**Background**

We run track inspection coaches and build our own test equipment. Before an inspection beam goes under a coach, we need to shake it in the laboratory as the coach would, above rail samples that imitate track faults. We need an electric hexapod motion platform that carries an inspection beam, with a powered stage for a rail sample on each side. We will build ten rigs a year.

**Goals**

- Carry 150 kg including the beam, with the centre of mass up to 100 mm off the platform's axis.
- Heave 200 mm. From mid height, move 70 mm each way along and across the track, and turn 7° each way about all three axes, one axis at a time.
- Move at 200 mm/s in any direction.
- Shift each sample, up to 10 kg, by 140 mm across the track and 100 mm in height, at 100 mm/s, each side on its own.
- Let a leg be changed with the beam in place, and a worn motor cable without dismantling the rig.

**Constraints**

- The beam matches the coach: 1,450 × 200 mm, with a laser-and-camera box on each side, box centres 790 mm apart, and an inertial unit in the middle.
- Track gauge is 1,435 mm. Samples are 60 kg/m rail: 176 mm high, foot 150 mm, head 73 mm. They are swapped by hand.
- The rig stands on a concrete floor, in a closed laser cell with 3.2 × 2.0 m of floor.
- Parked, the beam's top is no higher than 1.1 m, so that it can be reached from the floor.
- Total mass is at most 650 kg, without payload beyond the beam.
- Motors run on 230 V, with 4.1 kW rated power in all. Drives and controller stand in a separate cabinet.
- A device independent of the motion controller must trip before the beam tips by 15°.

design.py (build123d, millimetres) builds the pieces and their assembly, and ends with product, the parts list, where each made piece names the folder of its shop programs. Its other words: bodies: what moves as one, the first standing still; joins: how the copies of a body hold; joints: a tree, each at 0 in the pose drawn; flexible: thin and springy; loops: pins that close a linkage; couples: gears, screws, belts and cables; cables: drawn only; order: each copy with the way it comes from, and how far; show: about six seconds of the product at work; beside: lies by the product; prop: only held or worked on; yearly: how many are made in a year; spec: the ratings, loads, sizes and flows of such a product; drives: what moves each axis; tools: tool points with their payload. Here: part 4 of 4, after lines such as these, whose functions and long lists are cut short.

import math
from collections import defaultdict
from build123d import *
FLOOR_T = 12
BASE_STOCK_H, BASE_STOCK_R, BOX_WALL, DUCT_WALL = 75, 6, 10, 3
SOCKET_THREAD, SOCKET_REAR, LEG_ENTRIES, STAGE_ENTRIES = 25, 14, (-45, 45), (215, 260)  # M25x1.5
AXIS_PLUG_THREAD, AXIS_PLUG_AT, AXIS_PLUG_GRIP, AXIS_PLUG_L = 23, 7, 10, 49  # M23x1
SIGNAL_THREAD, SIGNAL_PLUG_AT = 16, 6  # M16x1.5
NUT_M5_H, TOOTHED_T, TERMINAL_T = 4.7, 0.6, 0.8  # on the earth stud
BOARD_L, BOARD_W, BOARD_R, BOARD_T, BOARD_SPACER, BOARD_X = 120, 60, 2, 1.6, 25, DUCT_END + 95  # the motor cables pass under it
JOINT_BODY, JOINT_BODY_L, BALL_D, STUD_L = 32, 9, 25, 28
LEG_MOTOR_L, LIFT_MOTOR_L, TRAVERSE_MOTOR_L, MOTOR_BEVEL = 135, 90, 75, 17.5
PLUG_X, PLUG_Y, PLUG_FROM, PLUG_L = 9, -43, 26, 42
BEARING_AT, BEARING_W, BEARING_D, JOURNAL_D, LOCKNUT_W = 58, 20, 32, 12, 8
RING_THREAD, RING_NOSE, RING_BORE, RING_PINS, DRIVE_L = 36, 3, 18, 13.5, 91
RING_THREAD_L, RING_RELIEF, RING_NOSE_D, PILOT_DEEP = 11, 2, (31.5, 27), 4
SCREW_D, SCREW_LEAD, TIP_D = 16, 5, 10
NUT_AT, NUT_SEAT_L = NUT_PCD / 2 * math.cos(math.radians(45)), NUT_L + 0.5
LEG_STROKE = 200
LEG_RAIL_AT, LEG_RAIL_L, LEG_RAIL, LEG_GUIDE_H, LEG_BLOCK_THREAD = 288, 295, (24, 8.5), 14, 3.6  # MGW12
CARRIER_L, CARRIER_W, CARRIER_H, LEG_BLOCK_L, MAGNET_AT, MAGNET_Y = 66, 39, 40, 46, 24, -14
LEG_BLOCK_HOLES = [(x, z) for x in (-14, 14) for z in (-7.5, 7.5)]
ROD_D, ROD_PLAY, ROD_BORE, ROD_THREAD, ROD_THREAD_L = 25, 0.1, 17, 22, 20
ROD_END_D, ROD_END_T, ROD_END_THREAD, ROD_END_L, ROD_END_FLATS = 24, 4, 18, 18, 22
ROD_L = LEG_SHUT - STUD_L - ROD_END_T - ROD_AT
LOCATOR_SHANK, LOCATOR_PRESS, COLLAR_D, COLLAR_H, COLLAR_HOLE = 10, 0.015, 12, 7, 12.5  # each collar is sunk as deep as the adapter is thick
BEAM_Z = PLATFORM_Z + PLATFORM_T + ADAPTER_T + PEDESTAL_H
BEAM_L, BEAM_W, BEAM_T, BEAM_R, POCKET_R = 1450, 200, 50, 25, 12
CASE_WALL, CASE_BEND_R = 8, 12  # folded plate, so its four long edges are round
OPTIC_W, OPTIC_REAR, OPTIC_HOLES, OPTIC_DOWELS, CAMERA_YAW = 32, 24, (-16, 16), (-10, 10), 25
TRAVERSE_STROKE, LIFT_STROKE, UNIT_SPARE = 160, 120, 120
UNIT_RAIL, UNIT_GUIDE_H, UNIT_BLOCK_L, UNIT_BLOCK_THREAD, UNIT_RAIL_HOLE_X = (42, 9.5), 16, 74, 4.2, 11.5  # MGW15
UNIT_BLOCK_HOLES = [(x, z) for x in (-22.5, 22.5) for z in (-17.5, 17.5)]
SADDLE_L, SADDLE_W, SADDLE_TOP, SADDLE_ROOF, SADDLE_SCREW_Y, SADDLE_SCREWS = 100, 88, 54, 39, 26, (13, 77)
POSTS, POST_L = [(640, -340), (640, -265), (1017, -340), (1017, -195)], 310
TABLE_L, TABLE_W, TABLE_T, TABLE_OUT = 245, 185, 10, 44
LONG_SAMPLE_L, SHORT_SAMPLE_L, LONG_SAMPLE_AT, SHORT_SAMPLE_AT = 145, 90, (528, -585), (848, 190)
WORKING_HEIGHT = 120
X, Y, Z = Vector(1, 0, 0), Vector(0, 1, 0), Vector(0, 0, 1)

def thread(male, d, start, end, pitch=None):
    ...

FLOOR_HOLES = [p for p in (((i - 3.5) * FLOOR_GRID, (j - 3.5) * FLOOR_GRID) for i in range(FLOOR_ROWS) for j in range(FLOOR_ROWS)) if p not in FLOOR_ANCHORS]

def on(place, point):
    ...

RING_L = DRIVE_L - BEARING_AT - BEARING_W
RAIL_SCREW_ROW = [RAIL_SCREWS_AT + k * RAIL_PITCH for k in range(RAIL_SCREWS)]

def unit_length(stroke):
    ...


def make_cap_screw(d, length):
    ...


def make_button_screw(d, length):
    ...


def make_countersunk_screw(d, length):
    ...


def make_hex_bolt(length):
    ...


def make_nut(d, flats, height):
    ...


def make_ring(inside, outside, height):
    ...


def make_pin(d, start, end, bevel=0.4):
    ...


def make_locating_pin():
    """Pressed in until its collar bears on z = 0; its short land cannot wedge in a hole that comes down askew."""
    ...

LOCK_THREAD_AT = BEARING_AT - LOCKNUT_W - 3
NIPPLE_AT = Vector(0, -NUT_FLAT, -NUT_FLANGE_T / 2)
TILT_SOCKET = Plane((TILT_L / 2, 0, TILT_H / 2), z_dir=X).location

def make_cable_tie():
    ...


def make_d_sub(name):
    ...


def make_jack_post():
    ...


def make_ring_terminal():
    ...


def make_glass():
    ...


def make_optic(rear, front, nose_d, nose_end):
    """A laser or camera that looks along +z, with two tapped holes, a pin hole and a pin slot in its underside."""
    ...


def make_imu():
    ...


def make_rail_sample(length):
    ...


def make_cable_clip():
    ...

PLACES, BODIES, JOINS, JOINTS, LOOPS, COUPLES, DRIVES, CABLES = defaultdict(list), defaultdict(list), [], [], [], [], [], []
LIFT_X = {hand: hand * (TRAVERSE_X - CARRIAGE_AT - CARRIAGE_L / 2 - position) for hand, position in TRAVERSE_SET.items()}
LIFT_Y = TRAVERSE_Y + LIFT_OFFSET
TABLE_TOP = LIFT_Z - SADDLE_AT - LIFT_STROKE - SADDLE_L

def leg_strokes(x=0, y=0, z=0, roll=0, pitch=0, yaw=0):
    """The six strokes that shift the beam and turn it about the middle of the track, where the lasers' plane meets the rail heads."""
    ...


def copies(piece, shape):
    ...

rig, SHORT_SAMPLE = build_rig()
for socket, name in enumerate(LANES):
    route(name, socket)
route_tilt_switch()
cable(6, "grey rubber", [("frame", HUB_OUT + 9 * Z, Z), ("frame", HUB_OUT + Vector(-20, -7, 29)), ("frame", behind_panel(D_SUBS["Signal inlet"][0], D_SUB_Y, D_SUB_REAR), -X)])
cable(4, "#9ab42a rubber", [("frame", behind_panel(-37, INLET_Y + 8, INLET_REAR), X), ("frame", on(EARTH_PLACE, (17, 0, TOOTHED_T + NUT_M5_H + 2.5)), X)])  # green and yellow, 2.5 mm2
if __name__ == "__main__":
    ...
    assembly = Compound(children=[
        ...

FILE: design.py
        *copies("Encoder socket", make_d_sub("Encoder socket")),  # Encoder socket
        *copies("Signal inlet", make_d_sub("Signal inlet")),  # Signal inlet
        *copies("Jack post", make_jack_post()),  # Jack post
        *copies("Earth stud", make_button_screw(5, 16)),  # Earth stud
        *copies("Ring terminal", make_ring_terminal()),  # Ring terminal
        *copies("Toothed washer", make_ring(5.3, 10, TOOTHED_T)),  # Toothed washer
        *copies("Nut M3", make_nut(3, 5.5, 2.4)),  # Nut M3
        *copies("Nut M5", make_nut(5, 8, NUT_M5_H)),  # Nut M5
        *copies("Window glass", make_glass()),  # Window glass
        *copies("Line laser", make_optic(-OPTIC_REAR, 42, 22, 62)),  # Line laser
        *copies("Camera", make_optic(-OPTIC_REAR, 24, 29, 62)),  # Camera
        *copies("Inertial unit", make_imu()),  # Inertial unit
        *copies("Long rail sample", make_rail_sample(LONG_SAMPLE_L)),  # Long rail sample
        *copies("Short rail sample", make_rail_sample(SHORT_SAMPLE_L)),  # Short rail sample
        *copies("Cable clip", make_cable_clip()),  # Cable clip
        *copies("White cable tie", make_cable_tie()),  # White cable tie
        *copies("Black cable tie", make_cable_tie()),  # Black cable tie
        *copies("Spacer", make_nut(3, 5.5, BOARD_SPACER)),  # Spacer
        *copies("Post", make_pin(12, -POST_L, 0, 0.6)),  # Post
        *copies("Anchor stud", make_pin(12, -100, 0, 0.6)),  # Anchor stud
        *copies("Nut M12", make_nut(12, 18, 10.8)),  # Nut M12
        *copies("Thin nut M12", make_nut(12, 18, 6)),  # Thin nut M12
        *copies("Nut M8", make_nut(8, 13, 6.8)),  # Nut M8
        *copies("Washer M12", make_ring(13, 24, 2.5)),  # Washer M12
        *copies("Washer M8", make_ring(8.4, 16, 1.6)),  # Washer M8
        *copies("Dowel 4x12", make_pin(4, 0, 12)),  # Dowel 4x12
        *copies("Dowel 6x14", make_pin(6, 0, 14)),  # Dowel 6x14
        *copies("Locating pin", make_locating_pin()),  # Locating pin
        *copies("Button screw M3x6", make_button_screw(3, 6)),  # Button screw M3x6
        *copies("Button screw M3x10", make_button_screw(3, 10)),  # Button screw M3x10
        *copies("Button screw M4x8", make_button_screw(4, 8)),  # Button screw M4x8
        *copies("Button screw M4x10, thread lock", make_button_screw(4, 10)),  # Button screw M4x10, thread lock
        *copies("Button screw M4x16", make_button_screw(4, 16)),  # Button screw M4x16
        *copies("Button screw M5x10, thread lock", make_button_screw(5, 10)),  # Button screw M5x10, thread lock
        *copies("Button screw M5x12", make_button_screw(5, 12)),  # Button screw M5x12
        *copies("Button screw M5x20, thread lock", make_button_screw(5, 20)),  # Button screw M5x20, thread lock
        *copies("Button screw M6x16", make_button_screw(6, 16)),  # Button screw M6x16
        *copies("Button screw M6x25", make_button_screw(6, 25)),  # Button screw M6x25
        *copies("Cap screw M3x35", make_cap_screw(3, 35)),  # Cap screw M3x35
        *copies("Cap screw M4x10, zinc", make_cap_screw(4, 10)),  # Cap screw M4x10, zinc
        *copies("Cap screw M4x12", make_cap_screw(4, 12)),  # Cap screw M4x12
        *copies("Cap screw M4x16", make_cap_screw(4, 16)),  # Cap screw M4x16
        *copies("Cap screw M4x16, zinc", make_cap_screw(4, 16)),  # Cap screw M4x16, zinc
        *copies("Cap screw M4x20", make_cap_screw(4, 20)),  # Cap screw M4x20
        *copies("Cap screw M4x50", make_cap_screw(4, 50)),  # Cap screw M4x50
        *copies("Cap screw M5x20", make_cap_screw(5, 20)),  # Cap screw M5x20
        *copies("Cap screw M5x30", make_cap_screw(5, 30)),  # Cap screw M5x30
        *copies("Cap screw M5x35", make_cap_screw(5, 35)),  # Cap screw M5x35
        *copies("Cap screw M5x50", make_cap_screw(5, 50)),  # Cap screw M5x50
        *copies("Cap screw M5x90", make_cap_screw(5, 90)),  # Cap screw M5x90
        *copies("Cap screw M6x20", make_cap_screw(6, 20)),  # Cap screw M6x20
        *copies("Cap screw M6x25", make_cap_screw(6, 25)),  # Cap screw M6x25
        *copies("Cap screw M6x50", make_cap_screw(6, 50)),  # Cap screw M6x50
        *copies("Cap screw M8x16, thread lock", make_cap_screw(8, 16)),  # Cap screw M8x16, thread lock
        *copies("Cap screw M8x20, thread lock", make_cap_screw(8, 20)),  # Cap screw M8x20, thread lock
        *copies("Cap screw M8x25", make_cap_screw(8, 25)),  # Cap screw M8x25
        *copies("Cap screw M12x55", make_cap_screw(12, 55)),  # Cap screw M12x55
        *copies("Countersunk screw M4x12", make_countersunk_screw(4, 12)),  # Countersunk screw M4x12
        *copies("Countersunk screw M4x30", make_countersunk_screw(4, 30)),  # Countersunk screw M4x30
        *copies("Countersunk screw M5x20", make_countersunk_screw(5, 20)),  # Countersunk screw M5x20
        *copies("Countersunk screw M12x25", make_countersunk_screw(12, 25)),  # Countersunk screw M12x25
        *copies("Hex bolt M8x35", make_hex_bolt(35)),  # Hex bolt M8x35
        *copies("Hex bolt M8x50", make_hex_bolt(50)),  # Hex bolt M8x50
    ])

ALUMINIUM, PROFILE, STEEL = "aluminium 6061-T6", "aluminium 6063-T6", "mild steel S235"
YELLOW, BLACK, OLIVE, BLACK_ANODISED = "#e2b416 paint", "#1b1c1e paint", "#6b6752 anodised aluminium", "#1b1c1e anodised aluminium"
BALL_JOINT = "preloaded sealed ball joint, 25 mm ball, M12 stud, 56 mm flange, 45 deg, 12 kN"
KEYED_JOINT = "preloaded sealed ball joint with a pin against turning, 25 mm ball, M12 stud, 56 mm flange, 45 deg, 12 kN, 20 N m"
LEG_MOTOR = "AC servo motor 60 mm, 230 V 550 W, 1.75 N m rated and 6.1 peak, 3000 rpm, with 24 V brake 2 N m, multi-turn absolute encoder and thermal protector"
LIFT_MOTOR = "AC servo motor 60 mm, 230 V 200 W, 0.64 N m, 3000 rpm, with 24 V brake 1.3 N m, multi-turn absolute encoder and thermal protector"
TRAVERSE_MOTOR = "AC servo motor 60 mm, 230 V 200 W, 0.64 N m, 3000 rpm, with multi-turn absolute encoder and thermal protector"
THRUST_BEARING = "ball screw support bearing pair BSA 201 DB, 60 deg angular contact, 12 x 32 x 20, preloaded, sealed"
LEG_SCREW, TRAVERSE_SCREW, LIFT_SCREW = (f"ball screw {SCREW_D} x {SCREW_LEAD}, preloaded nut, machined ends, {s} mm stroke" for s in (LEG_STROKE, TRAVERSE_STROKE, LIFT_STROKE))
LEG_GUIDE = "linear guide MGW12C, profile rail tapped from below, with block and oil reservoir for 10000 km"
TRAVERSE_GUIDE, LIFT_GUIDE = (f"linear guide MGW15H, profile rail {unit_length(s) - 4} long, with block and oil reservoir for 10000 km" for s in (TRAVERSE_STROKE, LIFT_STROKE))
RING_SEAT = thread(False, RING_THREAD, (0, 0, DRIVE_L), (0, 0, DRIVE_L - RING_THREAD_L), 1.5)
LOCK_THREAD = thread(True, JOURNAL_D, (0, 0, LOCK_THREAD_AT), (0, 0, BEARING_AT + 1), 1)
BLOCK_THREADS = [thread(False, 4, (x, UNIT_GUIDE_H, z), (x, UNIT_GUIDE_H - UNIT_BLOCK_THREAD, z)) for x, z in UNIT_BLOCK_HOLES]
OPTIC_THREADS = [thread(False, 4, (0, -OPTIC_W / 2, z), (0, 8 - OPTIC_W / 2, z)) for z in OPTIC_HOLES]
PLUG_THREAD = thread(False, 12, (0, 0, 0), (0, 0, 8), 1)
STUD_THREAD = thread(True, 12, (0, 0, STUD_L), (0, 0, STUD_L + 13))
NIPPLE_THREAD = thread(False, 6, NIPPLE_AT, NIPPLE_AT + 7 * Y)
TILT_THREAD = thread(True, 12, on(TILT_SOCKET, (0, 0, 0)), on(TILT_SOCKET, (0, 0, 8)), 1)
AXIS_PLUG_NUT = thread(False, AXIS_PLUG_THREAD, (0, 0, 0), (0, 0, AXIS_PLUG_GRIP), 1)
AXIS_SOCKET_THREADS = [thread(True, SOCKET_THREAD, (0, 0, 0), (0, 0, -BOX_WALL), 1.5), thread(True, AXIS_PLUG_THREAD, (0, 0, AXIS_PLUG_AT), (0, 0, AXIS_PLUG_AT + AXIS_PLUG_GRIP), 1)]

SIGNAL_SOCKET_THREADS = [thread(True, SIGNAL_THREAD, (0, 0, 0), (0, 0, -BOX_WALL), 1.5), thread(True, 12, (0, 0, SIGNAL_PLUG_AT), (0, 0, SIGNAL_PLUG_AT + 8), 1)]
ANCHOR_THREADS = [thread(False, 12, (x, y, FLOOR_T), (x, y, 0)) for x, y in FLOOR_HOLES]


def socket_threads(length):
    return [thread(True, 12, (x, PLUG_Y, PLUG_FROM - length), (x, PLUG_Y, PLUG_FROM - length + 8), 1) for x in (-PLUG_X, PLUG_X)]


def made(folder, material, finish, threads=None):
    return {"folder": folder, "material": material, "finish": finish, **({"threads": threads} if threads else {})}


def bought(name, finish, grams, threads=None, material="steel"):
    return {"bought": name, "finish": finish, "material": material, "grams": grams, **({"threads": threads} if threads else {})}


product = {
    "name": "Hexapod parallel motion platform with track inspection beam and rail stages",
    "yearly": 10,
    "pieces": {
        "Floor plate": made("floor_plate", STEEL, "#6a6866 paint", ANCHOR_THREADS),
        "Foot beam": made("foot_beam", STEEL, YELLOW),
        "Duct beam": made("duct_beam", STEEL, YELLOW),
        "Side beam": made("side_beam", STEEL, YELLOW),
        "Left side beam": made("left_side_beam", STEEL, YELLOW),
        "Rear beam": made("rear_beam", STEEL, YELLOW),
        "Anchor sleeve": made("anchor_sleeve", STEEL, YELLOW),
        "Cable duct": made("cable_duct", STEEL, YELLOW),
        "Duct head": made("duct_head", STEEL, YELLOW),
        "Duct cover": made("duct_cover", STEEL, YELLOW),
        "Duct flange": made("duct_flange", STEEL, YELLOW),
        "Connector panel": made("connector_panel", ALUMINIUM, "aluminium"),
        "Limit board": made("limit_board", "FR4", "green plastic"),
        "Joint seat": made("joint_seat", "steel C45", "blackened steel"),
        "Bearing ring": made("bearing_ring", "steel C45", "blackened steel", [thread(True, RING_THREAD, (0, 0, RING_NOSE), (0, 0, RING_L), 1.5)]),
        "Screw buffer": made("screw_buffer", "rubber NBR", "black rubber"),
        "Stirrup": made("stirrup", STEEL, BLACK),
        "Leg foot": made("leg_foot", STEEL, BLACK),
        "Bearing housing": made("bearing_housing", ALUMINIUM, "#2a2b2e anodised aluminium", [RING_SEAT]),
        "Barrel": made("barrel", PROFILE, "aluminium"),
        "Nut carrier": made("nut_carrier", ALUMINIUM, "aluminium", [thread(False, ROD_THREAD, (0, 0, CARRIER_L), (0, 0, NUT_SEAT_L), 1.5)]),
        "Rod": made("rod", "steel C45", "chrome", [thread(True, ROD_THREAD, (0, 0, -3), (0, 0, -ROD_THREAD_L), 1.5), thread(False, ROD_END_THREAD, (0, 0, ROD_L), (0, 0, ROD_L - ROD_END_L - 2), 1)]),
        "Rod end": made("rod_end", "steel C45", "zinc steel", [thread(True, ROD_END_THREAD, (0, 0, -2), (0, 0, -ROD_END_L), 1)]),
        "Front cap": made("front_cap", ALUMINIUM, "aluminium"),
        "Guide bush": made("guide_bush", "phosphor bronze", "bronze"),
        "Tip bush": made("tip_bush", "acetal (POM)", "white plastic"),
        "Rod buffer": made("rod_buffer", "rubber NBR", "black rubber"),
        "Platform": made("platform", STEEL, BLACK),
        "Adapter": made("adapter", STEEL, BLACK),
        "Pedestal": made("pedestal", ALUMINIUM, BLACK_ANODISED),
        "Beam": made("beam", ALUMINIUM, OLIVE),
        "Crown": made("crown", ALUMINIUM, OLIVE),
        "Crown cover": made("crown_cover", "aluminium 5052-H32", "#8d8b85 anodised aluminium"),
        "Sensor flange": made("sensor_flange", ALUMINIUM, BLACK_ANODISED),
        "Right sensor case": made("right_sensor_case", "aluminium 5052-H32", BLACK_ANODISED),
        "Left sensor case": made("left_sensor_case", "aluminium 5052-H32", BLACK_ANODISED),
        "Case end": made("case_end", ALUMINIUM, BLACK_ANODISED),
        "Window hood": made("window_hood", ALUMINIUM, BLACK_ANODISED),
        "Hatch": made("hatch", "aluminium 5052-H32", BLACK_ANODISED),
        "Optics bench": made("optics_bench", ALUMINIUM, BLACK_ANODISED),
        "Bench hanger": made("bench_hanger", ALUMINIUM, BLACK_ANODISED),
        "Traverse profile": made("traverse_profile", PROFILE, "aluminium"),
        "Lift profile": made("lift_profile", PROFILE, "aluminium"),
        "Traverse cover": made("traverse_cover", ALUMINIUM, "aluminium"),
        "Lift cover": made("lift_cover", ALUMINIUM, "aluminium"),
        "Lantern": made("lantern", ALUMINIUM, BLACK_ANODISED, [RING_SEAT]),
        "End cap": made("end_cap", ALUMINIUM, BLACK_ANODISED),
        "Carriage": made("carriage", ALUMINIUM, "aluminium"),
        "Saddle": made("saddle", ALUMINIUM, "aluminium"),
        "Rail table": made("rail_table", ALUMINIUM, "#4a4646 anodised aluminium"),
        "Sample stop": made("sample_stop", ALUMINIUM, "#4a4646 anodised aluminium"),
        "Breadboard": made("breadboard", ALUMINIUM, "#77757a anodised aluminium"),
        "Lower plate": made("lower_plate", STEEL, "#5c595c paint"),
        "Upper plate": made("upper_plate", STEEL, "blackened steel"),
        "Ball joint socket": bought(BALL_JOINT, "blackened steel", 180),
        "Ball stud": bought(BALL_JOINT, "blackened steel", 90, [STUD_THREAD]),
        "Keyed joint socket": bought(KEYED_JOINT, "blackened steel", 180),
        "Keyed ball stud": bought(KEYED_JOINT, "blackened steel", 90, [STUD_THREAD]),
        "Leg motor": bought(LEG_MOTOR, BLACK, 1730, socket_threads(LEG_MOTOR_L), "aluminium"),
        "Leg motor shaft": bought(LEG_MOTOR, "steel", 70),
        "Lift motor": bought(LIFT_MOTOR, BLACK, 1250, socket_threads(LIFT_MOTOR_L), "aluminium"),
        "Lift motor shaft": bought(LIFT_MOTOR, "steel", 70),
        "Traverse motor": bought(TRAVERSE_MOTOR, BLACK, 830, socket_threads(TRAVERSE_MOTOR_L), "aluminium"),
        "Traverse motor shaft": bought(TRAVERSE_MOTOR, "steel", 70),
        "Power plug": bought("keyed M12 motor plug, 3 poles and earth, 630 V 16 A", "#2a2622 plastic", 25, [PLUG_THREAD], "PA6"),
        "Encoder plug": bought("keyed M12 encoder and brake plug, 8 pins", "#22282a plastic", 25, [PLUG_THREAD], "PA6"),
        "Coupling": bought("clamp bellows coupling 32 x 36, bores 14 and 10, 10 N m", "aluminium", 60, material="aluminium"),
        "Locknut": bought("precision bearing locknut M12x1 with axial locking screws", "blackened steel", 15, [thread(False, JOURNAL_D, (0, 0, 0), (0, 0, LOCKNUT_W), 1)]),
        "Thrust bearing outer": bought(THRUST_BEARING, "steel", 50),
        "Thrust bearing inner": bought(THRUST_BEARING, "steel", 26),
        "Tail bearing outer": {"bought": "BEARING 6000"},
        "Tail bearing inner": {"bought": "BEARING 6000"},
        "Leg ball screw": bought(LEG_SCREW, "steel", 470, [LOCK_THREAD]),
        "Leg ball nut": bought(LEG_SCREW, "steel", 190, [NIPPLE_THREAD]),
        "Traverse ball screw": bought(TRAVERSE_SCREW, "steel", 490, [LOCK_THREAD]),
        "Traverse ball nut": bought(TRAVERSE_SCREW, "steel", 190, [NIPPLE_THREAD]),
        "Lift ball screw": bought(LIFT_SCREW, "steel", 430, [LOCK_THREAD]),
        "Lift ball nut": bought(LIFT_SCREW, "steel", 190, [NIPPLE_THREAD]),
        "Leg guide rail": bought(LEG_GUIDE, "steel", 430, [thread(False, 4, (0, 0, z - LEG_RAIL_AT), (0, LEG_RAIL[1], z - LEG_RAIL_AT)) for z in RAIL_SCREW_ROW]),
        "Leg guide block": bought(LEG_GUIDE, "steel", 70, [thread(False, 3, (x, LEG_GUIDE_H, z), (x, LEG_GUIDE_H - LEG_BLOCK_THREAD, z)) for x, z in LEG_BLOCK_HOLES]),
        "Traverse guide rail": bought(TRAVERSE_GUIDE, "steel", 770),
        "Traverse guide block": bought(TRAVERSE_GUIDE, "steel", 215, BLOCK_THREADS),
        "Lift guide rail": bought(LIFT_GUIDE, "steel", 660),
        "Lift guide block": bought(LIFT_GUIDE, "steel", 215, BLOCK_THREADS),
        "Wiper": bought("rod wiper seal 25 x 33 x 5, NBR on a steel press-in ring", "black rubber", 4, material="rubber NBR"),
        "E-clip": {"bought": "DIN6799 7"},
        "Circlip": {**bought("DIN 471 circlip for a 10 mm shaft", "blackened steel", 0.4, material="spring steel"), "flexible": True},
        "Magnet": {"bought": "MAGNET 6x3"},
        "Limit switch": bought("magnetic limit switch for a T-slot, reed, normally closed, 24 V 0.1 A, with clamp screw", "#55585c plastic", 6, material="PA6"),
        "Tilt switch": bought("gyro-stabilised safety tilt switch, set to 12 deg, two outputs, PL d, 10 ms, 24 V 50 mA", "#e0b010 paint", 180, [TILT_THREAD], "aluminium"),
        "Grease nipple": bought("funnel grease nipple DIN 3405 A M6", "zinc steel", 2, [thread(True, 6, (0, 0, 0), (0, 0, -5))]),
        "Grease port plug": bought("barbed push-in plug for an 8 mm hole", "#55585c plastic", 1, material="TPE"),
        "Bearing plug": bought("barbed push-in plug for a 26 mm bore", "#d2402c plastic", 4, material="TPE"),
        "Target plug": bought("barbed push-in plug for a 6 mm tracker target hole", "#d2402c plastic", 1, material="TPE"),
        "Axis socket": bought("keyed M23 hybrid bulkhead socket, M25x1.5, 3 poles and earth 630 V 16 A, 12 shielded signal contacts", "nickel", 60, AXIS_SOCKET_THREADS, "brass"),
        "Axis plug": bought("keyed M23 hybrid plug with a gland for three cables, 3 poles and earth 630 V 16 A, 12 shielded signal contacts", "#2a2622 plastic", 70, [AXIS_PLUG_NUT], "PA6"),
        "Signal socket": bought("keyed M12 bulkhead socket, M16x1.5, 5 pins", "nickel", 20, SIGNAL_SOCKET_THREADS, "brass"),
        "Signal plug": bought("keyed M12 sensor plug, 5 pins", "#22282a plastic", 20, [PLUG_THREAD], "PA6"),
        "Edge guard": bought("edge guard strip for a 10 mm wall", "black rubber", 10, material="rubber EPDM"),
        "Cable gland": {"bought": "GLAND M16"},
        "Vent": bought("membrane vent M12x1.5", "stainless steel", 12, [thread(True, 12, (0, 0, 0), (0, 0, -CASE_WALL), 1.5)]),
        "Power inlet": bought("keyed power inlet connector size 16B, bulkhead housing, 40 poles and earth, 500 V 16 A", "#8c9094 paint", 230, material="aluminium"),
        "Encoder socket": bought("D-sub encoder and brake connector, 78 pins, 3 A", "zinc steel", 20),
        "Signal inlet": bought("D-sub 24 V power inlet and signal connector, 26 pins", "zinc steel", 10),
        "Jack post": bought("D-sub jack post M3 x 10", "brass", 1, [thread(True, 3, (0, 0, 0), (0, 0, -10))], "brass"),
        "Earth stud": {"bought": "ISO7380 M5x16", "finish": "zinc steel"},
        "Ring terminal": bought("crimp ring terminal M5, 2.5 mm2", "zinc steel", 1, material="copper"),
        "Toothed washer": bought("DIN 6797 A toothed lock washer M5", "zinc steel", 0.3, material="spring steel"),
        "Nut M3": {"bought": "ISO4032 M3", "finish": "zinc steel"},
        "Nut M5": {"bought": "ISO4032 M5", "finish": "zinc steel"},
        "Window glass": bought("808 nm band-pass window 72 x 34 x 2", "clear", 12, material="glass"),
        "Line laser": bought("line laser module 808 nm 2 W, 24 V, with driver, spring-closed shutter and interlock input", "#8a1f1a paint", 220, OPTIC_THREADS, "aluminium"),
        "Camera": bought("GigE profile camera with 12 mm lens, 24 V 4 W", "#24476e paint", 190, OPTIC_THREADS, "aluminium"),
        "Inertial unit": bought("inertial measurement unit, three gyroscopes and three accelerometers, CAN, 24 V 12 W", "#dededa paint", 1600, material="aluminium"),
        "Long rail sample": {**bought(f"railway rail 60 kg/m, sawn {LONG_SAMPLE_L} long", "blackened steel", 60 * LONG_SAMPLE_L), "prop": True},
        "Short rail sample": {**bought(f"railway rail 60 kg/m, sawn {SHORT_SAMPLE_L} long", "blackened steel", 60 * SHORT_SAMPLE_L), "prop": True},
        "Cable clip": bought("cable clip for a 6 mm cable", "black plastic", 5, material="PA6"),
        "White cable tie": {**bought("cable tie 4 x 100", "white plastic", 0.5, material="PA6"), "flexible": True},
        "Black cable tie": {**bought("cable tie 4 x 100", "black plastic", 0.5, material="PA6"), "flexible": True},
        "Spacer": bought("hexagon spacer M3, tapped through", "brass", 2, [thread(False, 3, (0, 0, 0), (0, 0, BOARD_SPACER))], "brass"),
        "Post": {"bought": f"ROD M12x{POST_L}", "finish": "zinc steel"},
        "Anchor stud": {"bought": "ROD M12x100", "finish": "blackened steel"},
        "Nut M12": {"bought": "ISO4032 M12", "finish": "blackened steel"},
        "Thin nut M12": {"bought": "ISO4035 M12", "finish": "zinc steel"},
        "Nut M8": {"bought": "ISO4032 M8", "finish": "zinc steel"},
        "Washer M12": {"bought": "ISO7089 M12", "finish": "blackened steel"},
        "Washer M8": {"bought": "ISO7089 M8", "finish": "blackened steel"},
        "Dowel 4x12": {"bought": "ISO2338 4x12"},
        "Dowel 6x14": {"bought": "ISO2338 6x14"},
        "Locating pin": bought(f"hardened locating pin with collar, shank 8 n6 x {LOCATOR_SHANK}, taper nose with a short g6 land", "steel", 13),
        "Button screw M3x6": {"bought": "ISO7380 M3x6", "finish": "zinc steel"},
        "Button screw M3x10": {"bought": "ISO7380 M3x10", "finish": "zinc steel"},
        "Button screw M4x8": {"bought": "ISO7380 M4x8", "finish": "zinc steel"},
        "Button screw M4x10, thread lock": {"bought": "ISO7380 M4x10", "finish": "zinc steel"},
        "Button screw M4x16": {"bought": "ISO7380 M4x16", "finish": "blackened steel"},
        "Button screw M5x10, thread lock": {"bought": "ISO7380 M5x10", "finish": "zinc steel"},
        "Button screw M5x12": {"bought": "ISO7380 M5x12", "finish": "zinc steel"},
        "Button screw M5x20, thread lock": {"bought": "ISO7380 M5x20", "finish": "blackened steel"},
        "Button screw M6x16": {"bought": "ISO7380 M6x16", "finish": "zinc steel"},
        "Button screw M6x25": {"bought": "ISO7380 M6x25", "finish": "zinc steel"},
        "Cap screw M3x35": {"bought": "ISO4762 M3x35", "finish": "blackened steel"},
        "Cap screw M4x10, zinc": {"bought": "ISO4762 M4x10", "finish": "zinc steel"},
        "Cap screw M4x12": {"bought": "ISO4762 M4x12", "finish": "blackened steel"},
        "Cap screw M4x16": {"bought": "ISO4762 M4x16", "finish": "blackened steel"},
        "Cap screw M4x16, zinc": {"bought": "ISO4762 M4x16", "finish": "zinc steel"},
        "Cap screw M4x20": {"bought": "ISO4762 M4x20", "finish": "blackened steel"},
        "Cap screw M4x50": {"bought": "ISO4762 M4x50", "finish": "blackened steel"},
        "Cap screw M5x20": {"bought": "ISO4762 M5x20", "finish": "blackened steel"},
        "Cap screw M5x30": {"bought": "ISO4762 M5x30", "finish": "blackened steel"},
        "Cap screw M5x35": {"bought": "ISO4762 M5x35", "finish": "blackened steel"},
        "Cap screw M5x50": {"bought": "ISO4762 M5x50", "finish": "blackened steel"},
        "Cap screw M5x90": {"bought": "ISO4762 M5x90", "finish": "blackened steel"},
        "Cap screw M6x20": {"bought": "ISO4762 M6x20", "finish": "blackened steel"},
        "Cap screw M6x25": {"bought": "ISO4762 M6x25", "finish": "blackened steel"},
        "Cap screw M6x50": {"bought": "ISO4762 M6x50", "finish": "blackened steel"},
        "Cap screw M8x16, thread lock": {"bought": "ISO4762 M8x16", "finish": "blackened steel"},
        "Cap screw M8x20, thread lock": {"bought": "ISO4762 M8x20", "finish": "blackened steel"},
        "Cap screw M8x25": {"bought": "ISO4762 M8x25", "finish": "blackened steel"},
        "Cap screw M12x55": {"bought": "ISO4762 M12x55", "finish": "blackened steel"},
        "Countersunk screw M4x12": {"bought": "ISO10642 M4x12", "finish": "blackened steel"},
        "Countersunk screw M4x30": {"bought": "ISO10642 M4x30", "finish": "blackened steel"},
        "Countersunk screw M5x20": {"bought": "ISO10642 M5x20", "finish": "blackened steel"},
        "Countersunk screw M12x25": {"bought": "ISO10642 M12x25", "finish": "blackened steel"},
        "Hex bolt M8x35": {"bought": "ISO4017 M8x35", "finish": "zinc steel"},
        "Hex bolt M8x50": {"bought": "ISO4017 M8x50", "finish": "zinc steel"},
    },
    "bodies": dict(BODIES),
    "joins": JOINS,
    "joints": JOINTS,
    "loops": LOOPS,
    "couples": COUPLES,
    "drives": DRIVES,
    "tools": [
        {"on": "Beam-1", "at": [0, 0, BEAM_Z + BEAM_T], "payload_kg": 87},  # 150 kg rated, less the 63 kg of beam and boxes that are drawn
        {"on": "Rail table-1", "at": [LIFT_X[1] - TABLE_L / 3, LIFT_Y + SADDLE_ROOF + TABLE_W / 2, TABLE_TOP], "payload_kg": 10},
        {"on": "Rail table-2", "at": [LIFT_X[-1] + TABLE_L / 3, LIFT_Y + SADDLE_ROOF + TABLE_W / 2, TABLE_TOP], "payload_kg": 10},
    ],
    "cables": CABLES,
    "order": rig.steps,
    "beside": [SHORT_SAMPLE],
    "show": [
        {"move": {**leg_strokes(z=WORKING_HEIGHT), "right traverse": 80, "left traverse": 75, "right lift": -60, "left lift": -60}, "seconds": 1.4},
        {"move": {**leg_strokes(x=10, y=35, z=WORKING_HEIGHT, pitch=7), "right traverse": 60, "left traverse": 125, "right lift": -10, "left lift": -110}, "seconds": 1},
        {"move": {**leg_strokes(x=-10, y=-35, z=WORKING_HEIGHT, pitch=-7), "right traverse": 130, "left traverse": 55, "right lift": -110, "left lift": -10}, "seconds": 1.4},
        {"move": {**leg_strokes(z=WORKING_HEIGHT + 50, roll=-7, yaw=2.5), "right traverse": 80, "left traverse": 75, "right lift": -60, "left lift": -60}, "seconds": 1},
        {"move": leg_strokes(z=WORKING_HEIGHT, roll=7, yaw=-2.5), "seconds": 1.2},
        {"move": {**leg_strokes(), "right traverse": 0, "left traverse": 0, "right lift": 0, "left lift": 0}, "seconds": 1.3},
    ],
    "spec": {"grams": 550000, "volts": 230, "watts": 4100},
}
